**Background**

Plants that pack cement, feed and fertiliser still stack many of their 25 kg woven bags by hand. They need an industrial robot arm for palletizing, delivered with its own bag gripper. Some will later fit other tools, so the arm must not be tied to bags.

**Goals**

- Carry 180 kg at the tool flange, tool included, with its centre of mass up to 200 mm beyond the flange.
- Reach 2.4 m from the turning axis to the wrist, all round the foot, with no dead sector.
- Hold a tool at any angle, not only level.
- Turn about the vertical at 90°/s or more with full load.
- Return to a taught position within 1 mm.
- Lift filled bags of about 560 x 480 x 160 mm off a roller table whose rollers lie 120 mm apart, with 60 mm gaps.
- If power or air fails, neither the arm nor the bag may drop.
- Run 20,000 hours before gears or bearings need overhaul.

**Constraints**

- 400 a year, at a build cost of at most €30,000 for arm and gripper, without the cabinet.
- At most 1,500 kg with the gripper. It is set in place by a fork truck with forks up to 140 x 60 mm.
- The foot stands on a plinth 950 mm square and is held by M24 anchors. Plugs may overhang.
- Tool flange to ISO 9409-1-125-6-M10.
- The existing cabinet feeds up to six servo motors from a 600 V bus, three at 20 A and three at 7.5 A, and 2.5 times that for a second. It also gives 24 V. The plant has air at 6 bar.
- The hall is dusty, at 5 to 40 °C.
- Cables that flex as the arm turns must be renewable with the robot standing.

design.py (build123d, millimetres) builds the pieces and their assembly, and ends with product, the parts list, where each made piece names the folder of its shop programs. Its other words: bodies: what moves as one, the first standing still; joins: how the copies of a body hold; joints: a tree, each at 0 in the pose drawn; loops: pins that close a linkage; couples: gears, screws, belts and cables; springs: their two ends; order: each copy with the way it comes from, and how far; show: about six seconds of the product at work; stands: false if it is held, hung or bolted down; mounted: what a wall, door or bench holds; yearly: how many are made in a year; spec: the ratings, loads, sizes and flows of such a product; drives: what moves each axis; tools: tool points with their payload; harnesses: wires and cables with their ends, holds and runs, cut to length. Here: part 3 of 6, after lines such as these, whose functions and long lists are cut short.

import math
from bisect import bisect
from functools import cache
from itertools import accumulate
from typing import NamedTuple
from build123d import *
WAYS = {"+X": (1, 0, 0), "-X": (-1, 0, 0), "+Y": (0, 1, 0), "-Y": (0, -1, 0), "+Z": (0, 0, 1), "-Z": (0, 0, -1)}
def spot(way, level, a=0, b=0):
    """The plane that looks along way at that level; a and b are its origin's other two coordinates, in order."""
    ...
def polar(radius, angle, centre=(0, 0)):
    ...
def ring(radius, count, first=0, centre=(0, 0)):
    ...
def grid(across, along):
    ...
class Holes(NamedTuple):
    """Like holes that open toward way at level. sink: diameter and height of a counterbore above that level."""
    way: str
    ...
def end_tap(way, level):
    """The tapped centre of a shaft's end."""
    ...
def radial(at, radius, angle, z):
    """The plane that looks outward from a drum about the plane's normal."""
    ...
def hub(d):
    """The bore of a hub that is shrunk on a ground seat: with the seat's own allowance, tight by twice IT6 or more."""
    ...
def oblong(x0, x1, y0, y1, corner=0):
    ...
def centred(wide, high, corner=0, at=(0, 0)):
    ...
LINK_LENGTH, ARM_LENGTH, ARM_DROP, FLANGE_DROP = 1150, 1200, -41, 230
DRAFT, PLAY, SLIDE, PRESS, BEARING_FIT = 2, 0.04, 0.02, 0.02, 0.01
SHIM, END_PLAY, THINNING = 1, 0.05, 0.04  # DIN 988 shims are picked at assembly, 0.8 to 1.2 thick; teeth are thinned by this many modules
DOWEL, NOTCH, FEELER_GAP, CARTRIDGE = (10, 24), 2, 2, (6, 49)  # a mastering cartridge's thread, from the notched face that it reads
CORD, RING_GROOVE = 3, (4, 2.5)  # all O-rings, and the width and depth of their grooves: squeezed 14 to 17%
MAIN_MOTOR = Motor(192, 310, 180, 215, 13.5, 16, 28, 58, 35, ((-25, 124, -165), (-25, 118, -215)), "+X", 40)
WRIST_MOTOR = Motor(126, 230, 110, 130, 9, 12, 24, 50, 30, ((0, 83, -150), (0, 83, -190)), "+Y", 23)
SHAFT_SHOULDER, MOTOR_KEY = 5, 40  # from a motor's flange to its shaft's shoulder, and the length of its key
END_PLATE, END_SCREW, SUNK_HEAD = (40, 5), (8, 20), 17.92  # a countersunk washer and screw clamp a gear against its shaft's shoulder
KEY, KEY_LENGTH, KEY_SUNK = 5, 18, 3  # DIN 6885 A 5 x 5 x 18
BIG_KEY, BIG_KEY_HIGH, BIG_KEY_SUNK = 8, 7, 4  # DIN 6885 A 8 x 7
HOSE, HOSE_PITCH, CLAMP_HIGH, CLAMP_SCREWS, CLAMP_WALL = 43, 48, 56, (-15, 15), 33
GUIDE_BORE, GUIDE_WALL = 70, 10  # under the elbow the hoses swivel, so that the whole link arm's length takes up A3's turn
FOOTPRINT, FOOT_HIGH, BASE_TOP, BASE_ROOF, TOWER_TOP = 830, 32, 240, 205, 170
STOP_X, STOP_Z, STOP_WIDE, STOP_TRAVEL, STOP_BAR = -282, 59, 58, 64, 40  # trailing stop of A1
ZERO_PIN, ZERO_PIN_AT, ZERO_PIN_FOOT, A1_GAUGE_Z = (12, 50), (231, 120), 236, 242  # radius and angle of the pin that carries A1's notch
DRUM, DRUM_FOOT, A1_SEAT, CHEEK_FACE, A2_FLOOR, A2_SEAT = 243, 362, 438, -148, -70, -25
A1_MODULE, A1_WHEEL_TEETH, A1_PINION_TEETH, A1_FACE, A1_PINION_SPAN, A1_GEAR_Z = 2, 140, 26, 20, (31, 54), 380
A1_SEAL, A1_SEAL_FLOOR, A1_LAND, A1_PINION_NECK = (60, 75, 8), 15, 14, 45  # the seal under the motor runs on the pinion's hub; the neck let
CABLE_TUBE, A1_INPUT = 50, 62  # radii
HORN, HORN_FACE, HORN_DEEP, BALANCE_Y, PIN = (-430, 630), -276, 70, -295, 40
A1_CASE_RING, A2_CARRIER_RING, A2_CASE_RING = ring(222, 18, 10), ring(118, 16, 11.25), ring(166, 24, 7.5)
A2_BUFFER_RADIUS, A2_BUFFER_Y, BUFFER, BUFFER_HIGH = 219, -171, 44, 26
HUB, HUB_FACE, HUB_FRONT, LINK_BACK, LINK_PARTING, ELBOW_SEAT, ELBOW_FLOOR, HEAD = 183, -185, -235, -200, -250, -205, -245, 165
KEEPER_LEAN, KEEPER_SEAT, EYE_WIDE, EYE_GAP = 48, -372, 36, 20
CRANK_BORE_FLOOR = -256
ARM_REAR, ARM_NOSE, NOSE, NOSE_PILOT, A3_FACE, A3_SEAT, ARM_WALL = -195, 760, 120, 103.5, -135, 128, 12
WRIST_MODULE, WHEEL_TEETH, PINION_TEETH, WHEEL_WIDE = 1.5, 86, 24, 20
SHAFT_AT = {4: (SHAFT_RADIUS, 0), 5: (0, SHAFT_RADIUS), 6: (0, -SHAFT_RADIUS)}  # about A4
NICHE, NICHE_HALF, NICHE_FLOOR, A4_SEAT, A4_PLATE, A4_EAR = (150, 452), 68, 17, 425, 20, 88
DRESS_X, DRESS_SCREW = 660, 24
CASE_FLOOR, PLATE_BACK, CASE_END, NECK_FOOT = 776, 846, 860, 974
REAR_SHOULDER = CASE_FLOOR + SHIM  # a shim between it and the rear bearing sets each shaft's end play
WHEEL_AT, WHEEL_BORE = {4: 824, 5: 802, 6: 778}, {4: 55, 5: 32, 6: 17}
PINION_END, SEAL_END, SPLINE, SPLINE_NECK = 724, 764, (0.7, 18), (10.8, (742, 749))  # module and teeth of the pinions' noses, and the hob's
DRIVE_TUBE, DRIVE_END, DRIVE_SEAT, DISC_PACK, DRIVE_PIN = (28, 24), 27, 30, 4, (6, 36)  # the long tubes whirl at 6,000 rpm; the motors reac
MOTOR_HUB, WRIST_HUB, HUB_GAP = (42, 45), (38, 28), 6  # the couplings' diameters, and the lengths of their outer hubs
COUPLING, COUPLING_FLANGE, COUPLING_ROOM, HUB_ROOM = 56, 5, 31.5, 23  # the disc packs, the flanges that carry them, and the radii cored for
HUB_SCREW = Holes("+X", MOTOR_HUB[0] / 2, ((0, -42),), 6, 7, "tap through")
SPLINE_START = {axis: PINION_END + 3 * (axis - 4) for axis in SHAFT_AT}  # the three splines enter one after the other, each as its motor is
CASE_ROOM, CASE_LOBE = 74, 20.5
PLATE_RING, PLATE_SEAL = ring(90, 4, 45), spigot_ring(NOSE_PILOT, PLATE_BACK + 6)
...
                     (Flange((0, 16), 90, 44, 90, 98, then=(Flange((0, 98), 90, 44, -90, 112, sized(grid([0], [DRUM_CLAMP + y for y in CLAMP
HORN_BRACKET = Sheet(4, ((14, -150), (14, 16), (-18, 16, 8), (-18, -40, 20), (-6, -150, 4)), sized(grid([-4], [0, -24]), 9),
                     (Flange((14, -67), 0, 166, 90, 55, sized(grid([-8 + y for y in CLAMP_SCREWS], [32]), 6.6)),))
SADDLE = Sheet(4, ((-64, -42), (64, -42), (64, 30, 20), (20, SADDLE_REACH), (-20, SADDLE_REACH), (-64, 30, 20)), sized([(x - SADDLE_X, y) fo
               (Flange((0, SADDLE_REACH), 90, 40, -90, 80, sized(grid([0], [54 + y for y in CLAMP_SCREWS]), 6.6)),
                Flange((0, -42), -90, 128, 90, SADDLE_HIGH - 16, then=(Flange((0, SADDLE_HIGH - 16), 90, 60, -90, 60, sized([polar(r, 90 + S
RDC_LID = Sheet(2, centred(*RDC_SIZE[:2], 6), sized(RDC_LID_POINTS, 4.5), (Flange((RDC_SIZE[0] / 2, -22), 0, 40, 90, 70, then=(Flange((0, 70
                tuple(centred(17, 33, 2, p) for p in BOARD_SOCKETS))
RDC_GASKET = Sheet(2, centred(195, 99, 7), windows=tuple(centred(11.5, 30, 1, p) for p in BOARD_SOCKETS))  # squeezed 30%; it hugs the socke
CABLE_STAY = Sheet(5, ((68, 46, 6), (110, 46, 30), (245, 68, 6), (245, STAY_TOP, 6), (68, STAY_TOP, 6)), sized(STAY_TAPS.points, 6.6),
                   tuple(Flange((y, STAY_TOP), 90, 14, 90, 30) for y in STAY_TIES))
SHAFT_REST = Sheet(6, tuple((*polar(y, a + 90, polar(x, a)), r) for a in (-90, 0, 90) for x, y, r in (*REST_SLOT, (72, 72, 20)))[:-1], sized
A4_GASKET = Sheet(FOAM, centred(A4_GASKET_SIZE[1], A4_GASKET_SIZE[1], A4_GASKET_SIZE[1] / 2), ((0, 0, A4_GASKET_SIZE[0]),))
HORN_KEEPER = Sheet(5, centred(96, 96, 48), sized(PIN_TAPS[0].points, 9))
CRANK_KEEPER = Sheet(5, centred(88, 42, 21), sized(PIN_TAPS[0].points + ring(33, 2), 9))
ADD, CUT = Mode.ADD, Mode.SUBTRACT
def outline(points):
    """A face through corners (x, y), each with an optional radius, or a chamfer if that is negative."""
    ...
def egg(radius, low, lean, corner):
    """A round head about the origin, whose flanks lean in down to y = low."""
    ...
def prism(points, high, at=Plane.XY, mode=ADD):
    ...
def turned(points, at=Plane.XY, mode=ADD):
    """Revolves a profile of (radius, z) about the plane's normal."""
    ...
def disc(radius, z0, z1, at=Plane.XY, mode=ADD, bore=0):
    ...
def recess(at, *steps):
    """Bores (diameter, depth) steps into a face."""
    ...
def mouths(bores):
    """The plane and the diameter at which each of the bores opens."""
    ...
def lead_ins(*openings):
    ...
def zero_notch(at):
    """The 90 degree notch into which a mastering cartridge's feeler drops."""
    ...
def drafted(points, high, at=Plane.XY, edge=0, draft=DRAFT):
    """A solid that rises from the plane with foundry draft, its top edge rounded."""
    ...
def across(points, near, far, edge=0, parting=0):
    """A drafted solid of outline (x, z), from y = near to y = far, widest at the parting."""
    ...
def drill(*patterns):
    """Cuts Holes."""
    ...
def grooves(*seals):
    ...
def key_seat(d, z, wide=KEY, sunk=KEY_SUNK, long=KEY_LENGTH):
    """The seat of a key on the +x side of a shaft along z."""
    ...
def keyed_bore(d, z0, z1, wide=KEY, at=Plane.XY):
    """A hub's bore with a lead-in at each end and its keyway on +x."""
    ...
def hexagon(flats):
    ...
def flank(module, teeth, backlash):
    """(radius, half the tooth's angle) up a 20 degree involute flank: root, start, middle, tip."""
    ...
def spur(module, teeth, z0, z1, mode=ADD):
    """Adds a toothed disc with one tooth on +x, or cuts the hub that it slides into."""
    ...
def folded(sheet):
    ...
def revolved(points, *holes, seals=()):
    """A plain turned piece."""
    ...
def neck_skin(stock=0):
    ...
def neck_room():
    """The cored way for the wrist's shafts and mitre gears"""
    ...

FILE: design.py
NECK_BORES = ((spot("-X", NECK_BACK), ((2 * A4_REDUCER.spigot, 9), (82, 70))),
              (spot("+Y", NECK_HALF), ((2 * HAND_REDUCER.spigot, 36),)),
              (spot("-Y", -NECK_HALF), ((FORK_BEARING[1], NECK_HALF - SLEEVE_END), (74, 36))))
LABEL_AT, LABEL_SLOT = spot("-Y", LABEL_FLOOR, LABEL_X, 0), centred(82, 18, 9)


@cache
def make_wrist_neck():
    with BuildPart() as neck:
        add(neck_skin())
        add(neck_room(), mode=CUT)
        for at, steps in NECK_BORES:
            recess(at, *steps)
        disc(NECK_FLANGE + 1, 0, NECK_STEP[1], spot("+X", NECK_RING.level), CUT, NECK_STEP[0])
        prism(LABEL_SLOT, 12, LABEL_AT, CUT)
        lead_ins(*mouths(NECK_BORES))
        drill(NECK_RING, NECK_TAPS, LABEL_TAPS, *NECK_PORTS)
        prism(NECK_SLOT, NECK_SLOT_DEEP, spot("+Y", NECK_HALF - NECK_SLOT_DEEP), CUT)
        for at in NECK_NOTCHES:
            zero_notch(at)
    return neck.part


def fork_skin(stock=0):
    with BuildPart() as skin:
        add(across(egg(CHEEK + 3, FORK_END - 10, 6, 40), NEAR_CHEEK - stock, FAR_CHEEK + stock))
        turned([(0, FORK_END - 10), (90, FORK_END - 10), (90, -128, 12), (60, -100), (0, -100)])
        prism(centred(300, 300), 30, spot("-Z", FORK_END - stock), CUT)
        prism([(-110, -158), (-17, -76, 20), (17, -76, 20), (110, -158), (110, 110), (-110, 110)], 2 * CHEEK_IN, spot("-Y", CHEEK_IN), CUT)
    return skin.part


FORK_BORES = ((spot("+Y", FAR_CHEEK), ((2 * HAND_REDUCER.body, 34),)),
              (spot("-Z", FORK_END), ((2 * HAND_REDUCER.body, 34), (130, 41), (56, 74))),
              (spot("-Y", NEAR_CHEEK), ((SLEEVE_FLANGE + 2, -NEAR_CHEEK - SLEEVE_SEAT), (SLEEVE_PILOT, 35))),
              (spot("-Y", NEAR_CHEEK, 0, -CROSS_DROP), ((SLEEVE_FLANGE + 2, -NEAR_CHEEK - SLEEVE_SEAT), (SLEEVE_PILOT, 90))))
FORK_MOUTHS = *mouths(FORK_BORES[:2]), *((at.offset(-flange[1]), pilot[0]) for at, (flange, pilot) in FORK_BORES[2:])


@cache
def make_wrist_fork():
    with BuildPart() as fork:
        add(fork_skin())
        for at, steps in FORK_BORES:
            recess(at, *steps)
        lead_ins(*FORK_MOUTHS)
        drill(FORK_SIDE_TAPS, FORK_END_TAPS, SLEEVE_TAPS, COVER_TAPS, FORK_PORTS, FORK_OILWAYS, HOLDER_TAPS, HOLDER_DOWELS)
    return fork.part


def cover_skin(stock=0):
    grown = stock * math.tan(math.radians(DRAFT))
    return drafted(egg(88 + grown, FORK_END + 1 - grown, 6, 45), COVER_HIGH + stock, Plane.XY.offset(-stock), 20)


def cover_room():
    """Room for the two cross gears"""
    with BuildPart() as room:
        add(drafted(oblong(-62, 62, -CROSS_DROP - 62, 62, 61), COVER_ROOM + 10, Plane.XY.offset(-10), 3))
        add(drafted(oblong(-13, 13, 40, 75, 12), COVER_ROOM + 10, Plane.XY.offset(-10), 3))
        for x, y in COVER_POINTS[2::4]:
            disc(12, -20, COVER_HIGH, spot("+Z", 0, x, y), CUT)
    return room.part


@cache
def make_wrist_cover():
    with BuildPart() as cover:
        add(cover_skin())
        add(cover_room(), mode=CUT)
        drill(COVER_HOLES, COVER_PLUGS)
    return cover.part


# ======== Standard parts ========
@cache
def make_screw(d, length):
    """ISO 4762"""
    head, key = {3: (5.5, 2.5), 4: (7, 3), 5: (8.5, 4), 6: (10, 5), 8: (13, 6), 10: (16, 8), 12: (18, 10), 16: (24, 14)}[d]
    with BuildPart() as screw:
        turned([(0, -length), (d / 2, -length), (d / 2, 0), (head / 2, 0), (head / 2, d, -d / 10), (0, d)])
        prism(hexagon(key), d, Plane.XY.offset(0.45 * d), CUT)
    return screw.part


@cache
def make_button_screw(d, length):
    """ISO 7380"""
    head, key = {5: (9.5, 3), 6: (10.5, 4), 8: (14, 5)}[d]
    with BuildPart() as screw:
        turned([(0, -length), (d / 2, -length), (d / 2, 0), (head / 2, 0), (0.45 * head, 0.25 * d), (0.22 * head, 0.55 * d), (0, 0.55 * d)])
        prism(hexagon(key), d, Plane.XY.offset(0.2 * d), CUT)
    return screw.part


@cache
def make_end_screw():
    """ISO 10642"""
    d, length = END_SCREW
    with BuildPart() as screw:
        turned([(0, -length), (d / 2, -length), (d / 2, (d - SUNK_HEAD) / 2), (SUNK_HEAD / 2, 0), (0, 0)])
        prism(hexagon(5), d, Plane.XY.offset(-3.5), CUT)
    return screw.part


@cache
def make_end_plate():
    (d, thick), bore = END_PLATE, END_SCREW[0] + 1
    return revolved([(bore / 2, 0), (d / 2, 0), (d / 2, thick, -1), (SUNK_HEAD / 2, thick), (bore / 2, thick - (SUNK_HEAD - bore) / 2)])


@cache
def make_set_screw(d, length):
    """ISO 4026"""
    with BuildPart() as screw:
        turned([(0, -length), (d / 2, -length, -d / 10), (d / 2, 0), (0, 0)])
        prism(hexagon(d / 2), d, Plane.XY.offset(-d / 2), CUT)
    return screw.part

@cache
def make_shoulder_screw(d, length):
    """ISO 7379"""
    tip, head, high = {10: (13, 16, 7), 12: (16, 18, 9)}[d]
    with BuildPart() as screw:
        turned([(0, -length - tip), (d / 2 - 1, -length - tip, -1), (d / 2 - 1, -length), (d / 2 - SLIDE, -length), (d / 2 - SLIDE, 0), (head / 2, 0), (head / 2, high, -1), (0, high)])
        prism(hexagon(d / 2), high, Plane.XY.offset(high / 2), CUT)
    return screw.part


@cache
def make_lock_nut():
    """ISO 7040, M10"""
    with BuildPart() as nut:
        add(make_nut(10, 16, 8.4))
        turned([(5, 8.4), (7.5, 8.4), (6.4, 11.4), (5, 11.4)])
    return nut.part


@cache
def make_clinch_nut(d):
    shank, body = CLINCH[d]
    return revolved([(d / 2, -0.9), (shank / 2, -0.9), (shank / 2, 0), (body / 2, 0), (body / 2, 2), (d / 2, 2)])


@cache
def make_dowel(d, length):
    return revolved([(0, 0), (d / 2, 0, -0.8), (d / 2, length, -0.8), (0, length)])


@cache
def make_key(wide, high, long=KEY_LENGTH, form="A"):
    """DIN 6885: form A has round ends, form B square ones."""
    with BuildPart() as key:
        prism(centred(wide, long, wide / 2 if form == "A" else 0), high, spot("+X", 0))
    return key.part


@cache
def make_circlip():
    """DIN 471, 35 x 1.5, as it lies in its groove."""
    with BuildPart() as clip:
        disc(19.6, 0, CIRCLIP, spot("+Z", 0, -0.8))
        prism(oblong(14, 22, -7, 7, 2), CIRCLIP)
        disc(CIRCLIP_GROOVE[0] / 2, 0, CIRCLIP, mode=CUT)
        prism(oblong(0, 23, -1, 1), CIRCLIP, mode=CUT)
        drill(Holes("+Z", CIRCLIP, grid([19], [-4, 4]), 2.5, CIRCLIP))
    return clip.part


@cache
def make_cartridge():
    """The mastering gauge screws on in place of its cap, and presses the sprung feeler onto the notched face, which is z = 0"""
    z0, z1 = CARTRIDGE
    return revolved([(0, FEELER_GAP), (1.5, FEELER_GAP + 2), (1.5, z0), (4, z0, -0.8), (4, z1), (5, z1), (5, z1 + 9, -1), (0, z1 + 9)])


@cache
def make_zero_pin():
    with BuildPart() as pin:
        add(make_dowel(*ZERO_PIN))
        zero_notch(spot("+X", ZERO_PIN[0] / 2, 0, A1_GAUGE_Z - ZERO_PIN_FOOT))
    return pin.part


@cache
def make_inner_ring(bore, outside, wide):
    return revolved(oblong(bore / 2, bore / 2 + 0.16 * (outside - bore), 0, wide))


@cache
def make_outer_ring(bore, outside, wide, tight=0):
    """With its rolling elements and sunken seals."""
    r0, r1, r2 = bore / 2 + 0.16 * (outside - bore) + 0.05, outside / 2 - 0.14 * (outside - bore), (outside + tight) / 2
    return revolved([(r0, 0.6), (r1, 0.6), (r1, 0), (r2, 0), (r2, wide), (r1, wide), (r1, wide - 0.6), (r0, wide - 0.6)])


@cache
def make_ring(bore, outside, wide):
    return revolved(oblong(bore / 2, outside / 2, 0, wide))


@cache
def make_lip_seal(bore, outside, wide):
    r0, r1, wall = bore / 2, outside / 2 + 0.1, (outside - bore) / 7  # drawn free: the rim is oversize, and the lip stands into the shaft
    lip = r0 - min(0.4 * wall, wide / 7)
    return revolved([(r0, 0), (r1, 0), (r1, wide), (r1 - wall, wide), (r1 - wall, wide / 3), (r0 + wall, wide / 3), (r0 + wall, 0.8 * wide),
                     (lip, 0.8 * wide), (lip, 0.6 * wide), (r0, wide / 3)])


@cache
def make_oil_plug():
    with BuildPart() as plug:
        turned([(0, -8), (6, -8), (6, 0), (9.5, 0), (9.5, 3, -0.5), (0, 3)])
        prism(hexagon(6), 6, Plane.XY.offset(-2), CUT)
    return plug.part


@cache
def make_buffer():
    return revolved([(0, -10), (4, -10), (4, 0), (BUFFER / 2, 0), (BUFFER / 2, BUFFER_HIGH, 4), (0, BUFFER_HIGH)])


def motor_bearings(m):
    return -16, -0.62 * m.length - 12


@cache
def make_motor_housing(m):
    s, long, corners = m.square, m.length, ring(m.circle / 2, 4, 45)
    notch = corners[0][0] - 0.8 * m.hole
    with BuildPart() as housing:
        prism(centred(s, s, -0.1 * s), 0.92 * long, spot("-Z", 0))
        prism(centred(0.94 * s, 0.94 * s), 0.08 * long, spot("-Z", -0.92 * long))
        for x, y in grid([-1, 1], [-1, 1]):  # room for the screws' heads
            prism(oblong(x * notch, x * s, y * notch, y * s, 5), long, spot("-Z", -m.flange), CUT)
        for z in (m.flange + 8, 0.76 * long):  # seams of the end shields
            with BuildPart(mode=CUT):
                prism(centred(2 * s, 2 * s), 1.5, spot("-Z", -z))
                prism(centred(s - 2, s - 2), 1.5, spot("-Z", -z), CUT)
        turned([(0, 0), (m.spigot / 2 - PLAY / 2, 0), (m.spigot / 2 - PLAY / 2, 4, -0.8), (0, 4)])
        for (x, y, z), r in zip(m.sockets, (m.plug / 2 + 1.5, 13)):
            if m.socket_way == "+X":
                prism(oblong(x - 42, x - 14, 0.3 * s, y + r + 1, 6), 2 * r + 2, Plane.XY.offset(z - r - 1))
            disc(r, -22, 0, Plane((x, y, z), z_dir=WAYS[m.socket_way]))
        (front, rear), seat, gap = motor_bearings(m), 1.1 * m.shaft, m.journal / 2 + 0.3
        turned([(0, 4), (gap, 4), (gap, front + 12), (seat, front + 12), (seat, -m.flange - 4), (0.38 * s, -m.flange - 4), (0.38 * s, rear + 12), (seat, rear + 12),
                (seat, rear), (0.33 * s, rear), (0.33 * s, -0.85 * long), (0.2 * s, -0.85 * long), (0.2 * s, -0.97 * long), (0, -0.97 * long)], mode=CUT)
        drill(Holes("+Z", 0, corners, m.hole, m.flange))
    return housing.part


@cache
def make_motor_stator(m):
    """The laminated stack with its end windings."""
    r0, r1, z0, z1, end = 0.23 * m.square, 0.38 * m.square, -0.6 * m.length, -0.1 * m.length, 0.07 * m.length
    return revolved([(r0, z0 + end), (r0 + 3, z0 + end), (r0 + 3, z0, 4), (r1 - 4, z0, 4), (r1 - 4, z0 + end), (r1, z0 + end),
                     (r1, z1 - end), (r1 - 4, z1 - end), (r1 - 4, z1, 4), (r0 + 3, z1, 4), (r0 + 3, z1 - end), (r0, z1 - end)])


@cache
def make_motor_rotor(m):
    seat = (m.shaft - SLIDE) / 2  # keyed hubs slide on, so a motor comes off by its four screws
    with BuildPart() as rotor:
        turned([(0, -0.96 * m.length), (m.journal / 2, -0.96 * m.length), (m.journal / 2, SHAFT_SHOULDER), (seat, SHAFT_SHOULDER), (seat, m.shaft_length, -1), (0, m.shaft_length)])
        disc(m.journal / 2 + 3, motor_bearings(m)[1] + 12, motor_bearings(m)[0])
        disc(0.23 * m.square - 1, -0.53 * m.length, -0.17 * m.length)
        prism(oblong(-BIG_KEY / 2, BIG_KEY / 2, m.shaft_length - 2 - MOTOR_KEY, m.shaft_length - 2, BIG_KEY / 2), BIG_KEY_HIGH, spot("+X", m.shaft / 2 - BIG_KEY_SUNK))
        drill(end_tap("+Z", m.shaft_length))
    return rotor.part


def make_motor_brake(m):
    return make_ring(m.journal + 0.6, 0.66 * m.square, 0.15 * m.length)


def make_motor_resolver(m):
    return make_ring(m.journal + 0.6, 0.4 * m.square, 0.09 * m.length)


def make_motor_bearing(m):
    return make_ring(m.journal + 0.1, 2.2 * m.shaft, 12)


def reducer_levels(g):
    """Where the first seal, the first bearing, the discs, the second bearing and the second seal begin."""
    z0, z1, b = g.case_span[0], min(g.case_span[1], g.length), g.section
    return z0, z0 + b / 2 + 1, z0 + 1.5 * b + 1, z1 - 1.5 * b - 1, z1 - b / 2


def reducer_radii(g):
    """The bearings' seat on the carrier and in the case, the circle of the cranks, and a crank's radius."""
    seat = g.carrier - g.section / 3
    return seat, seat + g.section, g.bore + 0.28 * (seat - g.bore), (seat - g.bore) / 7


def disc_layer(g):
    return (reducer_levels(g)[3] - reducer_levels(g)[2]) / 3


@cache
def make_reducer_case(g):
    (z0, z1), (f0, f1), (_, _, d0, d1, _), (_, seat, _, _) = g.case_span, g.flange_span, reducer_levels(g), reducer_radii(g)
    land, end = seat - g.section / 3, g.length + 2 if z1 > g.length + 5 else z1
    with BuildPart() as case:
        turned([(g.bore, z0), (g.body - PLAY / 2, z0, -1), (g.body - PLAY / 2, z1, -1), (g.bore, z1)])
        turned([(g.bore, f0), (g.flange, f0, -1), (g.flange, f1, -1), (g.bore, f1)])
        turned([(0, z0), (seat, z0), (seat, d0), (land, d0), (land, d1), (seat, d1), (seat, end), (0, end)], mode=CUT)
        with Locations(*[(x, y, (d0 + d1) / 2) for x, y in ring(land, g.pins, 180 / g.pins)]):
            Cylinder(g.section / 4, d1 - d0)
        if g is A1_REDUCER:
            for k in range(len(A1_CASE_RING)):  # a notch for each screw
                prism(oblong(207, 270, -17, 17, 14), g.case_holes[0].level - f0, Plane.XY.offset(f0).rotated((0, 0, 10 + 20 * k)), CUT)
        if g is A4_REDUCER:
            prism(centred(60, 4 * g.length), 5, spot("+X", HOLDER_FLAT), CUT)
            disc(g.body, A4_SEAM, A4_SEAM + 1.5, mode=CUT, bore=g.body - 1)
        if g.notch:
            zero_notch(radial(Plane.XY, g.flange, *g.notch))
        drill(*g.case_holes, *(Holes(h.way, h.level, h.points, 6, g.flange - land + g.section / 2) for h in g.case_holes if h.fine))
        grooves(*g.case_rings)
    return case.part


@cache
def make_reducer_carrier(g):
    (_, b0, d0, d1, _), (seat, _, circle, crank) = reducer_levels(g), reducer_radii(g)
    rim, b1 = g.carrier - PLAY / 2, d1 + g.section
    with BuildPart() as carrier:
        turned([(g.bore, 0), (rim, 0, -1), (rim, b0), (seat, b0), (seat, d0), (g.bore, d0)])
        for x, y in ring(circle, 3, 60):
            disc(crank, d0, d1, spot("+Z", 0, x, y))
        turned([(g.bore, d1), (seat, d1), (seat, b1), (rim, b1), (rim, g.length, -1), (g.bore, g.length)])
        if g.spigot:
            turned([(g.bore, -3), (g.spigot - PLAY / 2, -3, -0.6), (g.spigot - PLAY / 2, 0), (g.bore, 0)])
        drill(Holes("+Z", d1 + 6, ring(circle, 3), 1.2 * crank, d1 - d0 + 12), *g.carrier_holes)
        grooves(*g.carrier_rings)
    return carrier.part


@cache
def make_reducer_disc(g):
    """One lobe fewer than the case has pins; drawn just clear of them"""
    (_, seat, circle, crank), throw, lobes = reducer_radii(g), g.section / 8, g.pins - 1
    tip = seat - g.section / 3 - g.section / 4 - throw - 0.3
    with BuildPart() as wheel:
        with BuildSketch():
            with BuildLine():
                for k in range(lobes):
                    ThreePointArc(*(polar(tip - 2 * throw * abs(j), 360 * (k + j / 2) / lobes, (throw, 0)) for j in (-1, 0, 1)))
            make_face()
            Circle(g.bore + 4, mode=CUT)
            with PolarLocations(circle, 6):
                Circle(crank, mode=CUT)
            if g is HAND_REDUCER:
                with PolarLocations(48, 12, 15):
                    Circle(6, mode=CUT)
        extrude(amount=disc_layer(g))
    return wheel.part


@cache
def make_reducer_crank(g):
    """The crankshaft with its spur gear, which runs between the discs."""
    (_, _, circle, crank), h = reducer_radii(g), disc_layer(g)
    gear = circle - g.bore + 0.7
    return revolved([(0, -6), (0.6 * crank, -6), (0.6 * crank, 0), (crank, 0), (crank, h), (gear, h), (gear, 2 * h), (crank, 2 * h), (crank, 3 * h),
                     (0.6 * crank, 3 * h), (0.6 * crank, 3 * h + 6), (0, 3 * h + 6)])


def make_reducer_bearing(g):
    return make_ring(2 * reducer_radii(g)[0] + 0.1, 2 * reducer_radii(g)[1], g.section)


def make_reducer_seal(g):
    return make_lip_seal(2 * g.carrier, 2 * reducer_radii(g)[1], g.section / 2)


def fitted_key(d, z, wide=KEY, high=KEY, sunk=KEY_SUNK):
    prism(centred(wide, KEY_LENGTH, wide / 2), high, spot("+X", d / 2 - sunk, 0, z))


def input_collars(g, at=Plane.XY):
    """The thrust collars that keep a reducer's input between the two halves of its carrier."""
    for k in (0, 2):
        z = reducer_levels(g)[2] + k * disc_layer(g)
        disc(g.bore + 3, z + 0.1, z + disc_layer(g) - 0.1, at, bore=g.bore - 2)
    for z in reducer_levels(g)[1::2]:
        disc(g.bore - 0.05, z - 0.1, z + g.section + 0.1, at, bore=g.bore - 2)


@cache
def make_a1_input():
    r, seat, z = A1_REDUCER.bore - 1, A1_INPUT + PRESS, A1_GEAR_Z - BASE_TOP
    with BuildPart() as shaft:
        turned([(CABLE_TUBE + 1, 22), (r, 22), (r, z - 7), (A1_INPUT + 5, z - 7), (A1_INPUT + 5, z), (seat, z),
                (seat, z + 20, -1), (CABLE_TUBE + 1, z + 20)])
        input_collars(A1_REDUCER)
        fitted_key(2 * A1_INPUT, z + 10, BIG_KEY, BIG_KEY_HIGH, BIG_KEY_SUNK)
    return shaft.part


@cache
def make_input_gear(axis):
    """The input gear of A2 or A3, with the socket for the motor's shaft at z = 0."""
    g, length, at = {2: (A2_REDUCER, 180, spot("+Z", A2_SEAT - A2_FLOOR - INPUT_GAP)), 3: (A3_REDUCER, 307, spot("-Z", A3_SEAT - ELBOW_SEAT - INPUT_GAP))}[axis]
    with BuildPart() as shaft:
        turned([(0, 0), (INPUT_SEAL[0] / 2, 0, -1), (INPUT_SEAL[0] / 2, length, -1), (0, length)])
        input_collars(g, at)
        keyed_bore(MAIN_MOTOR.shaft, 0, 53, BIG_KEY)
    return shaft.part


@cache
def make_a4_input():
    z, r, seat = NECK_FOOT - WHEEL_AT[4], A4_REDUCER.bore - 1, (WHEEL_BORE[4] + PRESS) / 2
    with BuildPart() as shaft:
        turned([(20, 20), (r, 20), (r, z - WHEEL_WIDE), (seat, z - WHEEL_WIDE), (seat, z, -0.6), (20, z)])
        input_collars(A4_REDUCER)
        fitted_key(WHEEL_BORE[4], z - WHEEL_WIDE / 2)
    return shaft.part


@cache
def make_hand_input():
    seat, r, z, end = (CROSS_BEARING[0] + BEARING_FIT) / 2, HAND_REDUCER.bore - 1, INPUT_SHOULDER, HAND_REDUCER.case_span[1]
    with BuildPart() as shaft:
        turned([(0, z - 21), (seat, z - 21, -0.6), (seat, z), (r, z), (r, end, -1), (0, end)])
        input_collars(HAND_REDUCER)
        key_seat(CROSS_BEARING[0], z + MITRE_KEY - MITRE_SEAT)
    return shaft.part


@cache
def make_a5_input():
    r, (z0, z1), end = HAND_REDUCER.bore - 1, (z - NECK_HALF for z in A5_STUB), HAND_REDUCER.case_span[1]
    tip = A5_SPLINE[0] * (A5_SPLINE[1] / 2 + 1)
    with BuildPart() as shaft:
        spur(*A5_SPLINE, z0, z1)
        turned([(tip - 1, z0), (tip + 1, z0), (tip + 1, z0 + 2)], mode=CUT)
        turned([(0, z1), (r, z1), (r, end, -1), (0, end)])
        input_collars(HAND_REDUCER)
        drill(A5_END_TAP)
    return shaft.part


# ======== Gears and shafts ========
# Servo gears have their flanks ground after hardening. There is no gear grinder, so these are finish-hobbed and paired by backlash
@cache
def make_a1_wheel():
    with BuildPart() as wheel:
        spur(A1_MODULE, A1_WHEEL_TEETH, 0, A1_FACE)
        keyed_bore(hub(2 * A1_INPUT), 0, A1_FACE, BIG_KEY)
    return wheel.part


@cache
def make_a1_pinion():
    land, neck = (A1_SEAL[0] - SLIDE) / 2, A1_PINION_NECK / 2
    with BuildPart() as pinion:
        spur(A1_MODULE, A1_PINION_TEETH, *A1_PINION_SPAN)
        turned([(0, 0), (land, 0, -0.5), (land, A1_LAND - 3), (land - 1.2, A1_LAND), (neck, A1_LAND), (neck, A1_PINION_SPAN[0]), (0, A1_PINION_SPAN[0])])
        keyed_bore(MAIN_MOTOR.shaft, 0, A1_PINION_SPAN[1], BIG_KEY)
    return pinion.part


@cache
def make_wrist_wheel(axis):
    with BuildPart() as wheel:
        spur(WRIST_MODULE, WHEEL_TEETH, 0, WHEEL_WIDE)
        keyed_bore(hub(WHEEL_BORE[axis]), 0, WHEEL_WIDE)
    return wheel.part


@cache
def make_pinion_shaft(axis):
    land, journal, end = (SMALL_BEARING[0] - SLIDE) / 2, (SMALL_BEARING[0] + BEARING_FIT) / 2, PLATE_BACK + SMALL_BEARING[2]
    tip, nose, (neck, (z0, z1)) = SPLINE[0] * (SPLINE[1] / 2 + 1), SPLINE_START[axis], SPLINE_NECK
    with BuildPart() as shaft:
        spur(*SPLINE, nose, z0)
        turned([(tip - 1.5, nose), (tip + 1, nose), (tip + 1, nose + 2.5)], mode=CUT)
        turned([(0, z0), (neck / 2, z0), (neck / 2, z1), (tip, z1), (land, z1 + 1.5), (land, SEAL_END), (journal, SEAL_END + 1), (journal, REAR_SHOULDER), (10, REAR_SHOULDER),
                (10, PLATE_BACK), (journal, PLATE_BACK), (journal, end, -0.6), (0, end)])
        spur(WRIST_MODULE, PINION_TEETH, WHEEL_AT[axis], WHEEL_AT[axis] + WHEEL_WIDE)
    return shaft.part


@cache
def make_cross_gear():
    with BuildPart() as gear:
        spur(CROSS_MODULE, CROSS_TEETH, CROSS_HUB, CROSS_HUB + CROSS_WIDE)
        disc(14, 0, CROSS_HUB)
        recess(spot("+Z", CROSS_HUB + CROSS_WIDE), CROSS_RECESS)
        keyed_bore(CROSS_BEARING[0], 0, CROSS_END + NEAR_CHEEK)
        drill(PULLER_TAPS)
    return gear.part


def mitre_cone(module, teeth, face):
    """The size of a mitre gear's toe against its heel, and (radius, z) of the heel's tip and root."""
    heel, h = module * teeth / 2, math.sqrt(0.5)
    return 1 - face * h / heel, (heel + h * module, heel - h * module), (heel - 1.6 * h * module, heel + 1.6 * h * module)


@cache
def make_mitre_gear(module, teeth, face, bore, collar, back):
    """A bought 1:1 bevel gear with a flat on its rim; its cone's apex is the origin and its back is at z = back. bore: a keyed shaft's diameter, or a spline."""
    heel, h = module * teeth / 2, math.sqrt(0.5)
    (toe, tip, root), cone = mitre_cone(module, teeth, face), heel / h
    side = [(math.tan(math.pi / 4 + math.atan((r - cone) / cone)), a / h) for r, a in flank(module, teeth / h, 0.08 * module)]
    star = [(r, 360 * k / teeth + s * a) for k in range(teeth) for s in (-1, 1) for r, a in side[::-s]]
    with BuildPart() as gear:
        turned([(0, toe * root[1]), (toe * root[0], toe * root[1]), (toe * tip[0] + 1, toe * tip[1] - 1), (tip[0] + 1, tip[1] - 1), root, (collar, root[1]), (collar, back), (0, back)])
        add(Solid.make_loft([Wire.make_polygon([(*polar(r * z, a), z) for r, a in star]) for z in (5, back + 1)], True), mode=Mode.INTERSECT)
        disc(2 * heel, 0, back, mode=CUT, bore=heel + 0.1 * module)
        if isinstance(bore, tuple):
            spur(*bore, toe * root[1], back, CUT)
        else:
            keyed_bore(hub(bore), toe * root[1], back)
    return gear.part


def drive_shaft_span(motor_face):
    return motor_face + HUB_GAP + MOTOR_HUB[1] + DISC_PACK, PINION_END - 2 - DISC_PACK


def drive_pin_holes(d, *zs):
    return Holes("+Y", d / 2, grid([0], zs), DRIVE_PIN[0], d, "ream through")


@cache
def make_drive_shaft(motor_face):
    (z0, z1), (d, bore) = drive_shaft_span(motor_face), DRIVE_TUBE
    half = [(bore / 2, 0, 0), (DRIVE_END / 2, 0, -0.6), (DRIVE_END / 2, DRIVE_SEAT, 0), (d / 2, DRIVE_SEAT + 2, 0)]
    return revolved([*half, *((r, z1 - z0 - z, c) for r, z, c in half[::-1])], drive_pin_holes(DRIVE_END, DRIVE_SEAT / 2, z1 - z0 - DRIVE_SEAT / 2))


def disc_coupling(d, long):
    """Two hubs and the pack of spring steel discs that lets them tilt. The tube's end is z = 0, and the outer hub lies toward -z."""
    turned([(0, -DISC_PACK - long), (d / 2, -DISC_PACK - long, -1), (d / 2, -DISC_PACK), (0, -DISC_PACK)])
    for z in (-DISC_PACK - COUPLING_FLANGE, 0):
        disc(COUPLING / 2, z, z + COUPLING_FLANGE, bore=d / 2 - 1)
    disc(COUPLING / 2 - 0.5, -DISC_PACK / 2 - 0.75, -DISC_PACK / 2 + 0.75, bore=COUPLING / 2 - 11)
    for k, (x, y) in enumerate(ring(COUPLING / 2 - 5.5, 6, 30)):
        disc(4, -DISC_PACK / 2, -DISC_PACK * (k % 2), spot("+Z", 0, x, y))
    turned([(hub(DRIVE_END) / 2, 0), (d / 2, 0), (d / 2, DRIVE_SEAT, -1), (hub(DRIVE_END) / 2, DRIVE_SEAT, -0.5)])
    drill(drive_pin_holes(d, DRIVE_SEAT / 2))


@cache
def make_motor_coupling():
    with BuildPart() as coupling:
        disc_coupling(*MOTOR_HUB)
        keyed_bore(WRIST_MOTOR.shaft, -DISC_PACK - MOTOR_HUB[1], -DISC_PACK, BIG_KEY)
        drill(HUB_SCREW)
    return coupling.part


@cache
def make_wrist_coupling():
    """Its splined hub has a funnel, which finds the pinion's nose as the wrist slides home on its guide pins."""
    mouth, root = -DISC_PACK - WRIST_HUB[1], SPLINE[0] * (SPLINE[1] / 2 - 0.75)
    with BuildPart() as coupling:
        disc_coupling(*WRIST_HUB)
        spur(*SPLINE, mouth, -DISC_PACK, CUT)
        turned([(0, mouth), (root + 7, mouth), (root, mouth + 7), (root, -DISC_PACK), (0, -DISC_PACK)], mode=CUT)
    return coupling.part


@cache
def make_a5_tube():
    wheel, seat, z0, z1 = (WHEEL_BORE[5] + BEARING_FIT) / 2, (TUBE_BEARING[0] + BEARING_FIT) / 2, WHEEL_AT[5], TUBE_END
    (rear, front), (floor, groove) = TUBE_SHOULDERS, CIRCLIP_GROOVE
    with BuildPart() as tube:
        turned([(11, z0), (wheel, z0, -0.6), (wheel, z0 + WHEEL_WIDE), (17.25, z0 + WHEEL_WIDE), (17.25, rear - 21), (seat, rear - 19), (seat, rear), (20, rear),
                (20, front), (seat, front), (seat, z1, -0.6), (13, z1, -0.5), (13, z1 - NEEDLE_WIDE), (11, z1 - NEEDLE_WIDE)])
        disc(seat + 1, *groove, mode=CUT, bore=floor / 2)
        for d, z in TUBE_KEYS:
            key_seat(d, z)
    return tube.part


@cache
def make_a6_shaft():
    seat, z0, z1, z2 = (WHEEL_BORE[6] + BEARING_FIT) / 2, CASE_FLOOR - SMALL_BEARING[2], WHEEL_AT[6] + WHEEL_WIDE, ARM_LENGTH - MITRE_SEAT
    with BuildPart() as shaft:
        journal = (SMALL_BEARING[0] + BEARING_FIT) / 2
        turned([(0, z0), (journal, z0, -0.6), (journal, REAR_SHOULDER), (seat, REAR_SHOULDER), (seat, z1), (10, z1), (10, z2), (seat, z2), (seat, z2 + 21, -0.6), (0, z2 + 21)])
        for z in CENTRE_KEYS:
            key_seat(WHEEL_BORE[6], z)
    return shaft.part


@cache
def make_cross_shaft():
    r, z0, (z1, z2), z3 = (CROSS_BEARING[0] + BEARING_FIT) / 2, MITRE_SEAT - 21, CROSS_SHOULDERS, CROSS_TAP.level
    with BuildPart() as shaft:
        turned([(0, z0), (r, z0, -0.6), (r, z1), (10, z1), (10, z2), (r, z2), (r, z3, -0.6), (0, z3)])
        for z in CROSS_KEYS:
            key_seat(CROSS_BEARING[0], z)
        drill(CROSS_TAP)
    return shaft.part


@cache
def make_cross_sleeve():
    r, pilot, seat, rim, end = (FORK_BEARING[0] + BEARING_FIT) / 2, (SLEEVE_PILOT - SLIDE) / 2, CROSS_BEARING[1] / 2, SLEEVE_FLANGE / 2, -NEAR_CHEEK
    inner, outer = CROSS_SHOULDERS[0], CROSS_SHOULDERS[1] - END_PLAY
    return revolved([(seat, SLEEVE_END, -0.5), (r, SLEEVE_END, -1), (r, SLEEVE_JOURNAL), (pilot, SLEEVE_JOURNAL, -0.5), (pilot, SLEEVE_SEAT), (rim, SLEEVE_SEAT), (rim, end, -0.5), (seat, end, -0.5),
                     (seat, outer), (15, outer), (15, inner), (seat, inner)], *SLEEVE_HOLES, seals=[SLEEVE_SEAL])


@cache
def make_neck_sleeve():
    (z0, z1), seat, wide, r = NECK_SLEEVE, TUBE_BEARING[1] / 2, TUBE_BEARING[2], 41 - PLAY / 2
    return revolved([(seat, z0, -0.5), (44.5, z0, -0.5), (44.5, z0 + 6 - SHIM), (r, z0 + 6 - SHIM), (r, z0 + 64, -1), (37.5, z0 + 64), (37.5, z1, -1), (seat, z1, -0.5),
                     (seat, z1 - wide), (27, z1 - wide), (27, z0 + wide + END_PLAY), (seat, z0 + wide + END_PLAY)])


# ======== Machined housings and flanges ========
CASE_BORES = ((spot("+Z", CASE_END), ((2 * NOSE_PILOT, CASE_END - PLATE_BACK), (2 * CASE_ROOM, CASE_END - CASE_FLOOR))),
              *((spot("+Z", PLATE_BACK, *p), ((2 * CASE_LOBE, 70), (SMALL_BEARING[1], 70 + SMALL_BEARING[2] + END_PLAY), (26, 94))) for p in SHAFT_AT.values()),
              (spot("+Z", CASE_FLOOR), ((SMALL_BEARING[1], SMALL_BEARING[2] + END_PLAY), (26, SMALL_BEARING[2] + 2))))
PLATE_BORES = tuple((spot("-Z", PLATE_BACK, *p), ((SMALL_BEARING[1], SMALL_BEARING[2]), (26, CASE_END - PLATE_BACK))) for p in SHAFT_AT.values())
MOTOR_PLATE_BORES = ((spot("-Z", 0), ((WRIST_MOTOR.spigot, 5), (52, A4_PLATE))),)


def gear_case_blank():
    pilot = NOSE_PILOT - PLAY / 2
    return revolved([(0, ARM_NOSE - 8), (pilot, ARM_NOSE - 8, -1), (pilot, ARM_NOSE), (NOSE + 1, ARM_NOSE, -1), (NOSE + 1, CASE_END, -1), (0, CASE_END)])


@cache
def make_gear_case():
    with BuildPart() as case:
        add(gear_case_blank())
        for at, steps in CASE_BORES:
            recess(at, *steps)
        lead_ins(*mouths(CASE_BORES[:1]))
        drill(*GEAR_CASE_HOLES)
        prism(PLATE_SLOT, PLATE_PIN_DEEP, spot("+Z", PLATE_BACK - PLATE_PIN_DEEP), CUT)
    return case.part


@cache
def make_bearing_plate():
    rim, spigot, end = NOSE_PILOT - SLIDE / 2, (PLATE_SPIGOT[0] - SLIDE) / 2, CASE_END + PLATE_SPIGOT[1]
    with BuildPart() as plate:  # it centres the gear case on the A4 reducer
        turned([(30, PLATE_BACK), (rim, PLATE_BACK, -1), (rim, CASE_END), (spigot, CASE_END), (spigot, end, -0.6), (30, end)])
        for at, steps in PLATE_BORES:
            recess(at, *steps)
        drill(*BEARING_PLATE_HOLES)
        prism(PLATE_SLOT, CASE_END - PLATE_BACK, spot("+Z", PLATE_BACK), CUT)
        grooves(PLATE_SEAL)
    return plate.part


@cache
def make_motor_plate():
    with BuildPart() as plate:
        prism(MOTOR_PLATE_RIM, A4_PLATE)
        for at, steps in MOTOR_PLATE_BORES:
            recess(at, *steps)
        drill(*MOTOR_PLATE_HOLES)
    return plate.part


def make_motor_gasket():
    return folded(A4_GASKET)


def make_shaft_rest():
    return folded(SHAFT_REST)


@cache
def make_wrist_cap():
    r = HAND_REDUCER.body  # on the far cheek
    return revolved([(r, 2.5), (r + 0.9, 0), (HAND_REDUCER.flange, 0), (HAND_REDUCER.flange, 6, -1), (77.5, 6), (77.5, 16), (66, 23), (40, 23),
                     (36, CAP_HIGH), (0, CAP_HIGH), (0, CAP_ROOM), (64, CAP_ROOM), (64, 11), (r, 11)], *CAP_HOLES)


@cache
def make_tool_flange():
    spigot = HAND_REDUCER.bore - PLAY / 2
    with BuildPart() as flange:
        turned([(0, 8), (TOOL_PILOT / 2, 8), (TOOL_PILOT / 2, 0, -0.5), (FLANGE / 2, 0, -1), (FLANGE / 2, FLANGE_HIGH, -1), (spigot, FLANGE_HIGH),
                (spigot, FLANGE_HIGH + 3, -0.8), (0, FLANGE_HIGH + 3)])
        drill(*TOOL_FLANGE_HOLES)
        prism(FLANGE_SLOT, FLANGE_HIGH, mode=CUT)
        zero_notch(FLANGE_NOTCH)
    return flange.part


def holder_rim(holder):
    """Its side view: the cartridge's collar seats on the high end."""
    seat, end, half = CARTRIDGE[1] - holder.reach, holder.dowels[1][0] + 7, HOLDER_WIDE / 2
    return (-half, 0), (end, 0), (end, HOLDER_THICK), (36, HOLDER_THICK, 8), (half, seat), (-half, seat)


def holder_holes(holder):
    thread = 11.5
    free = CARTRIDGE[1] - holder.reach - thread
    return (Holes("-Z", 0, holder.screws, 6.6, HOLDER_THICK), Holes("-Z", 0, holder.dowels[:1], HOLDER_PIN[0], HOLDER_THICK, "ream through"),
            Holes("-Z", free, ((0, 0),), 8, thread, "tap through", (9, free) if free else ()))

@cache
def make_gauge_holder(holder):
    with BuildPart() as block:
        prism(holder_rim(holder), HOLDER_WIDE, spot("-Y", HOLDER_WIDE / 2))
        drill(*holder_holes(holder))
        prism(holder.slot, HOLDER_THICK, mode=CUT)
    return block.part


@cache
def make_cable_tube():
    pilot = A1_REDUCER.bore - PLAY / 2
    return revolved([(46, 0, -2), (73, 0), (73, 6), (pilot, 6), (pilot, 22, -1), (CABLE_TUBE, 22), (CABLE_TUBE, 205, -1), (46, 205, -2)], *CABLE_TUBE_HOLES, seals=[TUBE_SEAL])


# ======== A1's trailing stop ========
@cache
def make_stop_lug():
    with BuildPart() as lug:
        foot, seat, top = LUG_LEVELS
        prism(STOP_LUG_RIM, seat - foot, spot("+Z", foot))
        prism(LUG_HEAD, top - seat, spot("+Z", seat))
        fillet(lug.faces().sort_by(Axis.Z)[-1].edges(), LUG_EDGE)
        drill(*STOP_LUG_HOLES)
    return lug.part


@cache
def make_stop_bracket():
    with BuildPart() as bracket:
        prism(STOP_BRACKET_RIM, STOP_HIGH)
        prism(STOP_GAP, STOP_HIGH, spot("+Z", STOP_FLOOR), CUT)
        drill(*STOP_BRACKET_HOLES, STOP_BRACKET_PINS)
    return bracket.part


@cache
def make_stop_slider():
    with BuildPart() as slider:
        prism(STOP_SLIDER_RIM, STOP_SLIDER, spot("-Y", STOP_SLIDER / 2))
        drill(*STOP_SLIDER_HOLES)
    return slider.part


@cache
def make_stop_bar():
    return revolved([(0, 0), (STOP_BAR / 2, 0, -1), (STOP_BAR / 2, STOP_LONG, -1), (0, STOP_LONG)], STOP_BAR_HOLES)


def make_crush_tube():
    return make_ring(*CRUSH_TUBE)


# ======== Counterbalance ========
def eye(radius, half):
    """A bearing eye about z, whose tapped shank reaches along -x."""
    with BuildPart() as piece:
        with BuildSketch(Plane.XY.offset(-EYE_WIDE / 2)) as rim:
            Circle(radius)
            add(outline(oblong(-ROD_EYE_REACH, 0, -half, half)))
            fillet([v for v in rim.vertices() if 1 - ROD_EYE_REACH < v.X < 0], 10)
            Circle(EYE_BEARING[1] / 2, mode=CUT)
        extrude(amount=EYE_WIDE)
        drill(*ROD_EYE_TAP, EYE_LOCK)
    return piece.part


@cache
def make_cylinder_eye():
    return eye(56, 28)


@cache
def make_rod_eye():
    return eye(46, 20)


def threaded_end(z):
    """The profile of a stud, with its relief, below a shoulder at z."""
    neck, wide = ROD_RELIEF
    return [(0, z - ROD_END), (ROD_THREAD / 2, z - ROD_END, -1.5), (ROD_THREAD / 2, z - wide), (neck / 2, z - wide), (neck / 2, z)]


@cache
def make_barrel_bottom():
    z, r = BARREL_SPAN[0], BARREL / 2 - BARREL_WALL - 0.1
    return revolved([*threaded_end(ROD_EYE_REACH), (BARREL / 2, ROD_EYE_REACH), (BARREL / 2, z, -WELD_BEVEL), (r, z), (r, HONED_FROM, -0.6), (0, HONED_FROM)], BREATHER_TAP, BARREL_VENT)


@cache
def make_barrel():
    (z0, z1), raw, r = BARREL_SPAN, BARREL / 2 - BARREL_WALL, CYLINDER_BORE / 2
    return revolved([(raw, z0), (BARREL / 2, z0), (BARREL / 2, z1), (r, z1), (r, HONED_FROM), (raw, HONED_FROM)])


@cache
def make_cylinder_head():
    (z0, z1), r, socket = HEAD_SPAN, CYLINDER_BORE / 2, BARREL / 2 + 0.2
    return revolved([(socket, z0, -0.6), (CYLINDER_HEAD / 2, z0, -4), (CYLINDER_HEAD / 2, z1, -0.6), (HEAD_BORE / 2 + 0.8, z1), (HEAD_BORE / 2, z1 - 2.5),
                     (HEAD_BORE / 2, HEAD_CONE[1]), (r, HEAD_CONE[0]), (r, BARREL_SPAN[1]), (socket, BARREL_SPAN[1])], *CYLINDER_HEAD_HOLES)


@cache
def make_post(port):
    return revolved([(0, POST_FOOT), (POST / 2, POST_FOOT, -0.6), (POST / 2, POST_TOP, -3), (0, POST_TOP)], *POST_HOLES[port])


@cache
def make_gland():
    z, r, bore, (z0, z1) = HEAD_SPAN[1], (HEAD_BORE - PLAY) / 2, ROD / 2 + 0.05, ROD_GROOVE
    return revolved([(bore, z - 25, -0.6), (r, z - 25, -1), (r, z), (CYLINDER_HEAD / 2, z),
                     (CYLINDER_HEAD / 2, GLAND_FACE, -1), (WIPER[1] / 2, GLAND_FACE, -0.6), (WIPER[1] / 2, GLAND_FACE - WIPER[2]), (bore, GLAND_FACE - WIPER[2]),
                     (bore, z1), (ROD_SEAL[1] / 2, z1), (ROD_SEAL[1] / 2, z0), (bore, z0)], *GLAND_HOLES, seals=[GLAND_SEAL])


@cache
def make_piston():
    r, (floor, (z0, z1)) = CYLINDER_BORE / 2 - 0.05, PISTON_GROOVE
    return revolved([(0, 0), (r, 0, -1), (r, z0), (floor / 2, z0), (floor / 2, z1), (r, z1), (r, PISTON_LONG, -1), (0, PISTON_LONG)], PISTON_TAP, PISTON_PINS, PISTON_LOCK)


@cache
def make_o_ring(bore):
    with BuildPart() as seal:
        Torus((bore + CORD) / 2, CORD / 2)
    return seal.part


@cache
def make_piston_rod():
    end = [*threaded_end(0), (ROD / 2, 0, -1)]
    with BuildPart() as rod:
        turned(end + [(p[0], ROD_LONG - p[1], *p[2:]) for p in end[::-1]])
        for flat in ROD_FLATS:
            prism(flat, ROD, spot("-Y", ROD / 2), CUT)
    return rod.part


@cache
def make_pivot_pin(length, *holes):
    r = (PIN - SLIDE) / 2
    return revolved([(0, -length), (r, -length, -1), (r, 0, -0.6), (0, 0)], *PIN_TAPS, *holes)


def make_horn_pin():
    return make_pivot_pin(-HORN_PIN_TAP.level, HORN_PIN_TAP)


def make_crank_pin():
    return make_pivot_pin(CRANK_BORE_FLOOR - KEEPER_SEAT - 1)


@cache
def make_accumulator():
    with BuildPart() as shell:
        turned([(4, -12), (9, -12), (9, 0), (12.5, 0), (12.5, 8), (20, 8), (20, 22), (58, 26, 36), (60, 88, 200), (58, 150, 42), (13, 154), (13, 162, -2), (0, 162),
                (0, 148), (53, 145, 38), (53, 31, 32), (4, 28)])
    return shell.part


def dial(radius, z0, z1, at=Plane.XY):
    """A gauge's case with its sunken face, pointer and ticks."""
    turned([(0, z0), (radius, z0, 3), (radius, z1, 1), (radius - 3, z1), (radius - 3, z1 - 3), (0, z1 - 3)], at)
    face = at.offset(z1 - 3).location
    prism([(-2, -4), (2, -4), (0, radius - 8)], 1, Plane(face * Rot(0, 0, 40)))
    for k in range(-4, 5):
        prism(oblong(-0.5, 0.5, radius - 8, radius - 4), 0.4, Plane(face * Rot(0, 0, 33 * k)))


@cache
def make_gauge():
    with BuildPart() as gauge:
        turned([(0, -9), (6, -9), (6, 0), (9, 0), (9, 12), (0, 12)])
        dial(31.5, 10, 36)
    return gauge.part


@cache
def make_filling_valve():
    return revolved([(0, -9), (6, -9), (6, 0), (9, 0), (9, 22), (11, 22), (11, 38, 3), (0, 38)])


@cache
def make_breather():
    with BuildPart() as breather:
        turned([(1.5, -7), (4, -7), (4, 0), (5, 0), (5, 20), (7, 20), (7, 34, 2), (0, 34), (0, 30), (1.5, 30)])
        prism(hexagon(12), 8, Plane.XY.offset(2))
        disc(1.5, 0, 30, mode=CUT)
        disc(1, -6, 6, spot("+X", 0, 0, 17), CUT)
    return breather.part


@cache
def make_bellows():
    """Its cuffs are clipped to the gland and the rod, and its deep folds open over the whole stroke."""
    wide, narrow, pitch = CYLINDER_HEAD / 2 - 1, ROD / 2 - 0.3, 4.5
    folds = [(27 if k % 2 else 55, BELLOWS_CUFF + 2 + pitch * k) for k in range(13)]
    inside = [(r - 1.5, z + s * (1.5 if k % 2 else 0.3)) for k, (r, z) in enumerate(folds) for s in (-1, 1)]
    outside = [(r, z + s * (0.3 if k % 2 else 1.5)) for k, (r, z) in enumerate(folds) for s in (-1, 1)]
    neck = folds[-1][1] + 3
    with BuildPart() as bellows:
        turned([(wide, 0), (wide + 4, 0), (wide + 4, BELLOWS_CUFF - 1), *outside, (narrow + 3, neck + 1.2), (narrow + 3, BELLOWS_LONG), (narrow, BELLOWS_LONG), (narrow, neck),
                *inside[::-1], (wide, BELLOWS_CUFF)])
        for angle in VENT_ANGLES:
            prism(BELLOWS_VENT, 6, radial(Plane.XY, wide - 1, angle, VENT_Z), CUT)
    return bellows.part


def make_ear_clip(bore):
    """A band that is drawn tight by pinching its ear, which lies on +x."""
    r, (wide, thick), (high, long) = bore / 2, CLIP_BAND, CLIP_EAR
    with BuildPart() as clip:
        disc(r + thick, 0, wide, bore=r)
        prism(oblong(r + thick / 2, r + high, -long / 2, long / 2, 1), wide)
    return clip.part


def make_horn_keeper():
    return folded(HORN_KEEPER)


def make_crank_keeper():
    return folded(CRANK_KEEPER)


# ======== Boxes, sockets and what holds the hoses ========
def make_connection_box():
    return folded(CONNECTION_BOX)


def make_box_floor():
    return folded(BOX_FLOOR)


def make_foot_plate():
    return folded(FOOT_SHEET)


def make_hatch_cover():
    return folded(HATCH_COVER)


def make_hatch_gasket():
    return folded(HATCH_GASKET)


def make_cable_carrier():
    return folded(CABLE_CARRIER)


def make_screen_rail():
    return folded(SCREEN_RAIL)


def make_box_wall():
    return folded(BOX_WALL)


def make_wall_gasket():
    return folded(WALL_GASKET)


def make_lid_gasket():
    return folded(LID_GASKET)


def make_media_bracket():
    return folded(MEDIA_BRACKET)


def make_box_lid():
    return folded(BOX_LID)


def make_drum_bracket():
    return folded(DRUM_BRACKET)


def make_horn_bracket():
    return folded(HORN_BRACKET)


def make_hose_saddle():
    return folded(SADDLE)


def make_cable_stay():
    return folded(CABLE_STAY)


def make_converter_gasket():
    return folded(RDC_GASKET)


def make_converter_lid():
    return folded(RDC_LID)


@cache
def make_converter_box():
    with BuildPart() as box:
        prism(RDC_LID.rim, RDC_SIZE[2])
        for room, floor in zip(RDC_ROOMS, (GASKET_Z, BOARD_Z, RDC_FLOOR)):
            prism(room, RDC_SIZE[2], spot("+Z", floor), CUT)
        drill(*RDC_HOLES)
    return box.part


@cache
def make_converter_board():
    with BuildPart() as board:
        prism(centred(*BOARD_SIZE), BOARD_THICK)
        drill(Holes("+Z", BOARD_THICK, BOARD_POINTS + JACK_POSTS, 3.2, BOARD_THICK))
    return board.part


CLAMP_TAPS = Holes("-Z", 0, grid(CLAMP_SCREWS, [0]), 6, 7.6, "tap through")
DRESS_HOLES = Holes("+Z", 36, ring(DRESS_SCREW, 2), 6.6, 36)


@cache
def make_twin_clamp():
    """Holds two hoses that run along y."""
    with BuildPart() as clamp:
        prism([(-50, 0), (50, 0), (50, CLAMP_HIGH, 20), (-50, CLAMP_HIGH, 20)], 26, spot("-Y", 13))
        drill(Holes("+Y", 13, grid([-HOSE_PITCH / 2, HOSE_PITCH / 2], [CLAMP_HIGH / 2]), HOSE, 26), CLAMP_TAPS)
    return clamp.part


def make_twin_guide():
    """Keeps two hoses apart and off the casting, and leaves them free to slide, tilt and swivel."""
    pitch, high = GUIDE_BORE + GUIDE_WALL, GUIDE_BORE + 2 * GUIDE_WALL
    half = (pitch + high) / 2
    with BuildPart() as guide:
        prism([(-half, 0, 35), (half, 0, 35), (half, high, 35), (-half, high, 35)], 26, spot("-Y", 13))
        drill(Holes("+Y", 13, grid([-pitch / 2, pitch / 2], [high / 2]), GUIDE_BORE, 26), CLAMP_TAPS)
    return guide.part


@cache
def make_coil_clamp(s):
    with BuildPart() as clamp:
        prism(centred(20, s.high + 22, 6), s.high / 2)
        prism([(-s.high / 2, 0), (s.high / 2, 0), (s.high / 2, s.high, s.bore / 2), (-s.high / 2, s.high, s.bore / 2)], 20, spot("+X", -10))
        drill(Holes("+X", 10, ((0, s.high / 2),), s.bore, 20), s.holes)
    return clamp.part


@cache
def make_single_clamp():
    with BuildPart() as clamp:
        prism(centred(64, 26, 8), 36)
        drill(Holes("+Y", 13, ((0, 18),), 22, 26), DRESS_HOLES)
    return clamp.part


@cache
def make_motor_socket():
    """Bulkhead housing with its hood and gland; the panel's face is z = 0."""
    with BuildPart() as socket:
        prism(centred(44, 113, 4), 4)
        prism(centred(34, 78, 4), 50, spot("-Z", 0))
        prism(centred(43, 93, 5), 26)
        prism([(-46, 26), (46, 26), (46, 78, 14), (-46, 78, 4)], 40, spot("+X", -20))
        turned([(0, 0), (20, 0), (20, 16), (17, 18), (17, 36, 5), (0, 36)], spot("-Y", -46, 0, 53))
        for x in (-25, 21):  # locking lever
            prism([(-6, 10), (6, 10), (67, 44), (59, 52)], 4, spot("+X", x))
        disc(5, -25, 25, spot("+X", 0, 62, 47))
        drill(Holes("+Z", 4, SOCKET_HOLES, 4.5, 4))
    return socket.part


@cache
def make_round_socket(d):
    return revolved([(0, -16), (10, -16), (10, 0), (15, 0), (15, 4), (d / 2, 4), (d / 2, SOCKET_HIGH), (0.38 * d, SOCKET_HIGH), (0.38 * d, 10), (0, 10)])


@cache
def make_blanking_plug():
    return revolved([(0, -9), (10, -9), (10, 0), (12.5, 0), (12.5, 4, 2), (0, 4)])


@cache
def make_earth_bar():
    long, high, thick = EARTH_BAR
    with BuildPart() as bar:
        prism(oblong(-10, long - 10, -high / 2, high / 2), thick)
        disc(4.25, 0, thick, mode=CUT)
        prism(oblong(BOND_WAYS["link"] - 5, BOND_WAYS["lid"] + 5, -high / 2, high / 2), thick + BOND_TIER)
        for x in sorted({*EARTH_WAYS, *BOND_WAYS.values()}):
            disc(3, 0, 3, spot("+Z", thick + BOND_TIER * (x in BOND_WAYS.values()), x, -2))
    return bar.part


@cache
def make_screen_clamp():
    """Closes round the bared screens of the motor cables, which run along x."""
    long, wide, high = SCREEN_CLAMP
    with BuildPart() as clamp:
        prism(oblong(-wide / 2, wide / 2, SCREEN_EARTH.points[0][1] - 8, long / 2, 3), high)
        drill(Holes("+X", wide / 2, ((0, high / 2),), HOSE - 1, wide), SCREEN_HOLES, SCREEN_EARTH)
    return clamp.part


@cache
def make_clinch_stud():
    return revolved([(0, 0), (3, 0), (3, 16, -0.6), (0, 16)])


@cache
def make_air_bulkhead():
    with BuildPart() as union:
        turned([(3, -16), (10, -16), (10, 0), (8, 6), (8, 20), (3, 20)])
        prism(hexagon(24), 6)
        disc(3, 0, 6, mode=CUT)
    return union.part


@cache
def make_nut(d, flats, high):
    with BuildPart() as nut:
        prism(hexagon(flats), high)
        disc(d / 2, 0, high, mode=CUT)
    return nut.part


@cache
def make_rating_plate():
    with BuildPart() as plate:
        prism(centred(80, 16, 8), 6)
        disc(5, 3, 6, mode=CUT)
        drill(Holes("+Z", 2, grid(LABEL_SCREWS, [0]), 4.5, 2, sink=(8, 4)))
    return plate.part


# ======== Gripper ========
@cache
def make_top_plate():
    with BuildPart() as plate:
        prism(TOP_RIM, TOP_PLATE[2], spot("-Z", 0))
        disc((TOOL_PILOT - PLAY) / 2, 0, PILOT_HIGH)
        drill(*TOP_PLATE_HOLES)
    return plate.part


BEAM_HOLLOW = (24, 54)
BEAM_SECTION = centred(BEAM_SIZE[0], BEAM_SIZE[2], 3), centred(*BEAM_HOLLOW, 6)


@cache
def make_beam():
    at = spot("-Y", BEAM_SIZE[1] / 2, 0, BAR_TOP + BEAM_SIZE[2] / 2)
    with BuildPart() as beam:
        prism(BEAM_SECTION[0], BEAM_SIZE[1], at)
        prism(BEAM_SECTION[1], BEAM_SIZE[1], at, CUT)
        drill(*BEAM_HOLES)
    return beam.part


@cache
def make_beam_cap():
    with BuildPart() as cap:
        prism(BEAM_SECTION[0], 4)
        for at in grid([-9, 9], range(-34, 35, 17)):  # ribbed face
            prism(centred(15, 14, 1, at), 1, Plane.XY.offset(3), CUT)
        prism(centred(*(side + 3 * PRESS for side in BEAM_HOLLOW), 6), 10, spot("-Z", 0))
    return cap.part


@cache
def make_jaw_bar():
    with BuildPart() as bar:
        prism(centred(*BAR_SIZE[:2]), BAR_SIZE[2], spot("-Z", 0))
        drill(*BAR_HOLES)
    return bar.part


@cache
def make_bearing_block():
    with BuildPart() as block:
        prism(BLOCK_RIM, BLOCK_THICK, Plane.XY.offset(-BLOCK_THICK / 2))
        Hole(JAW_BUSH / 2)
        drill(*BLOCK_HOLES)
    return block.part


@cache
def make_bush(shaft, seat, long):
    r0, r1 = (shaft + PLAY) / 2, (seat + 3 * PRESS) / 2
    return revolved([(r0, -long), (r1, -long, -0.6), (r1, 0), (seat / 2 + 3, 0), (seat / 2 + 3, 2.5), (r0, 2.5)])


@cache
def make_jaw_stop():
    with BuildPart() as stop:
        prism(JAW_STOP_RIM, JAW_STOP_HIGH, Plane.XY.offset(-JAW_STOP_HIGH / 2))
        drill(*JAW_STOP_HOLES)
    return stop.part
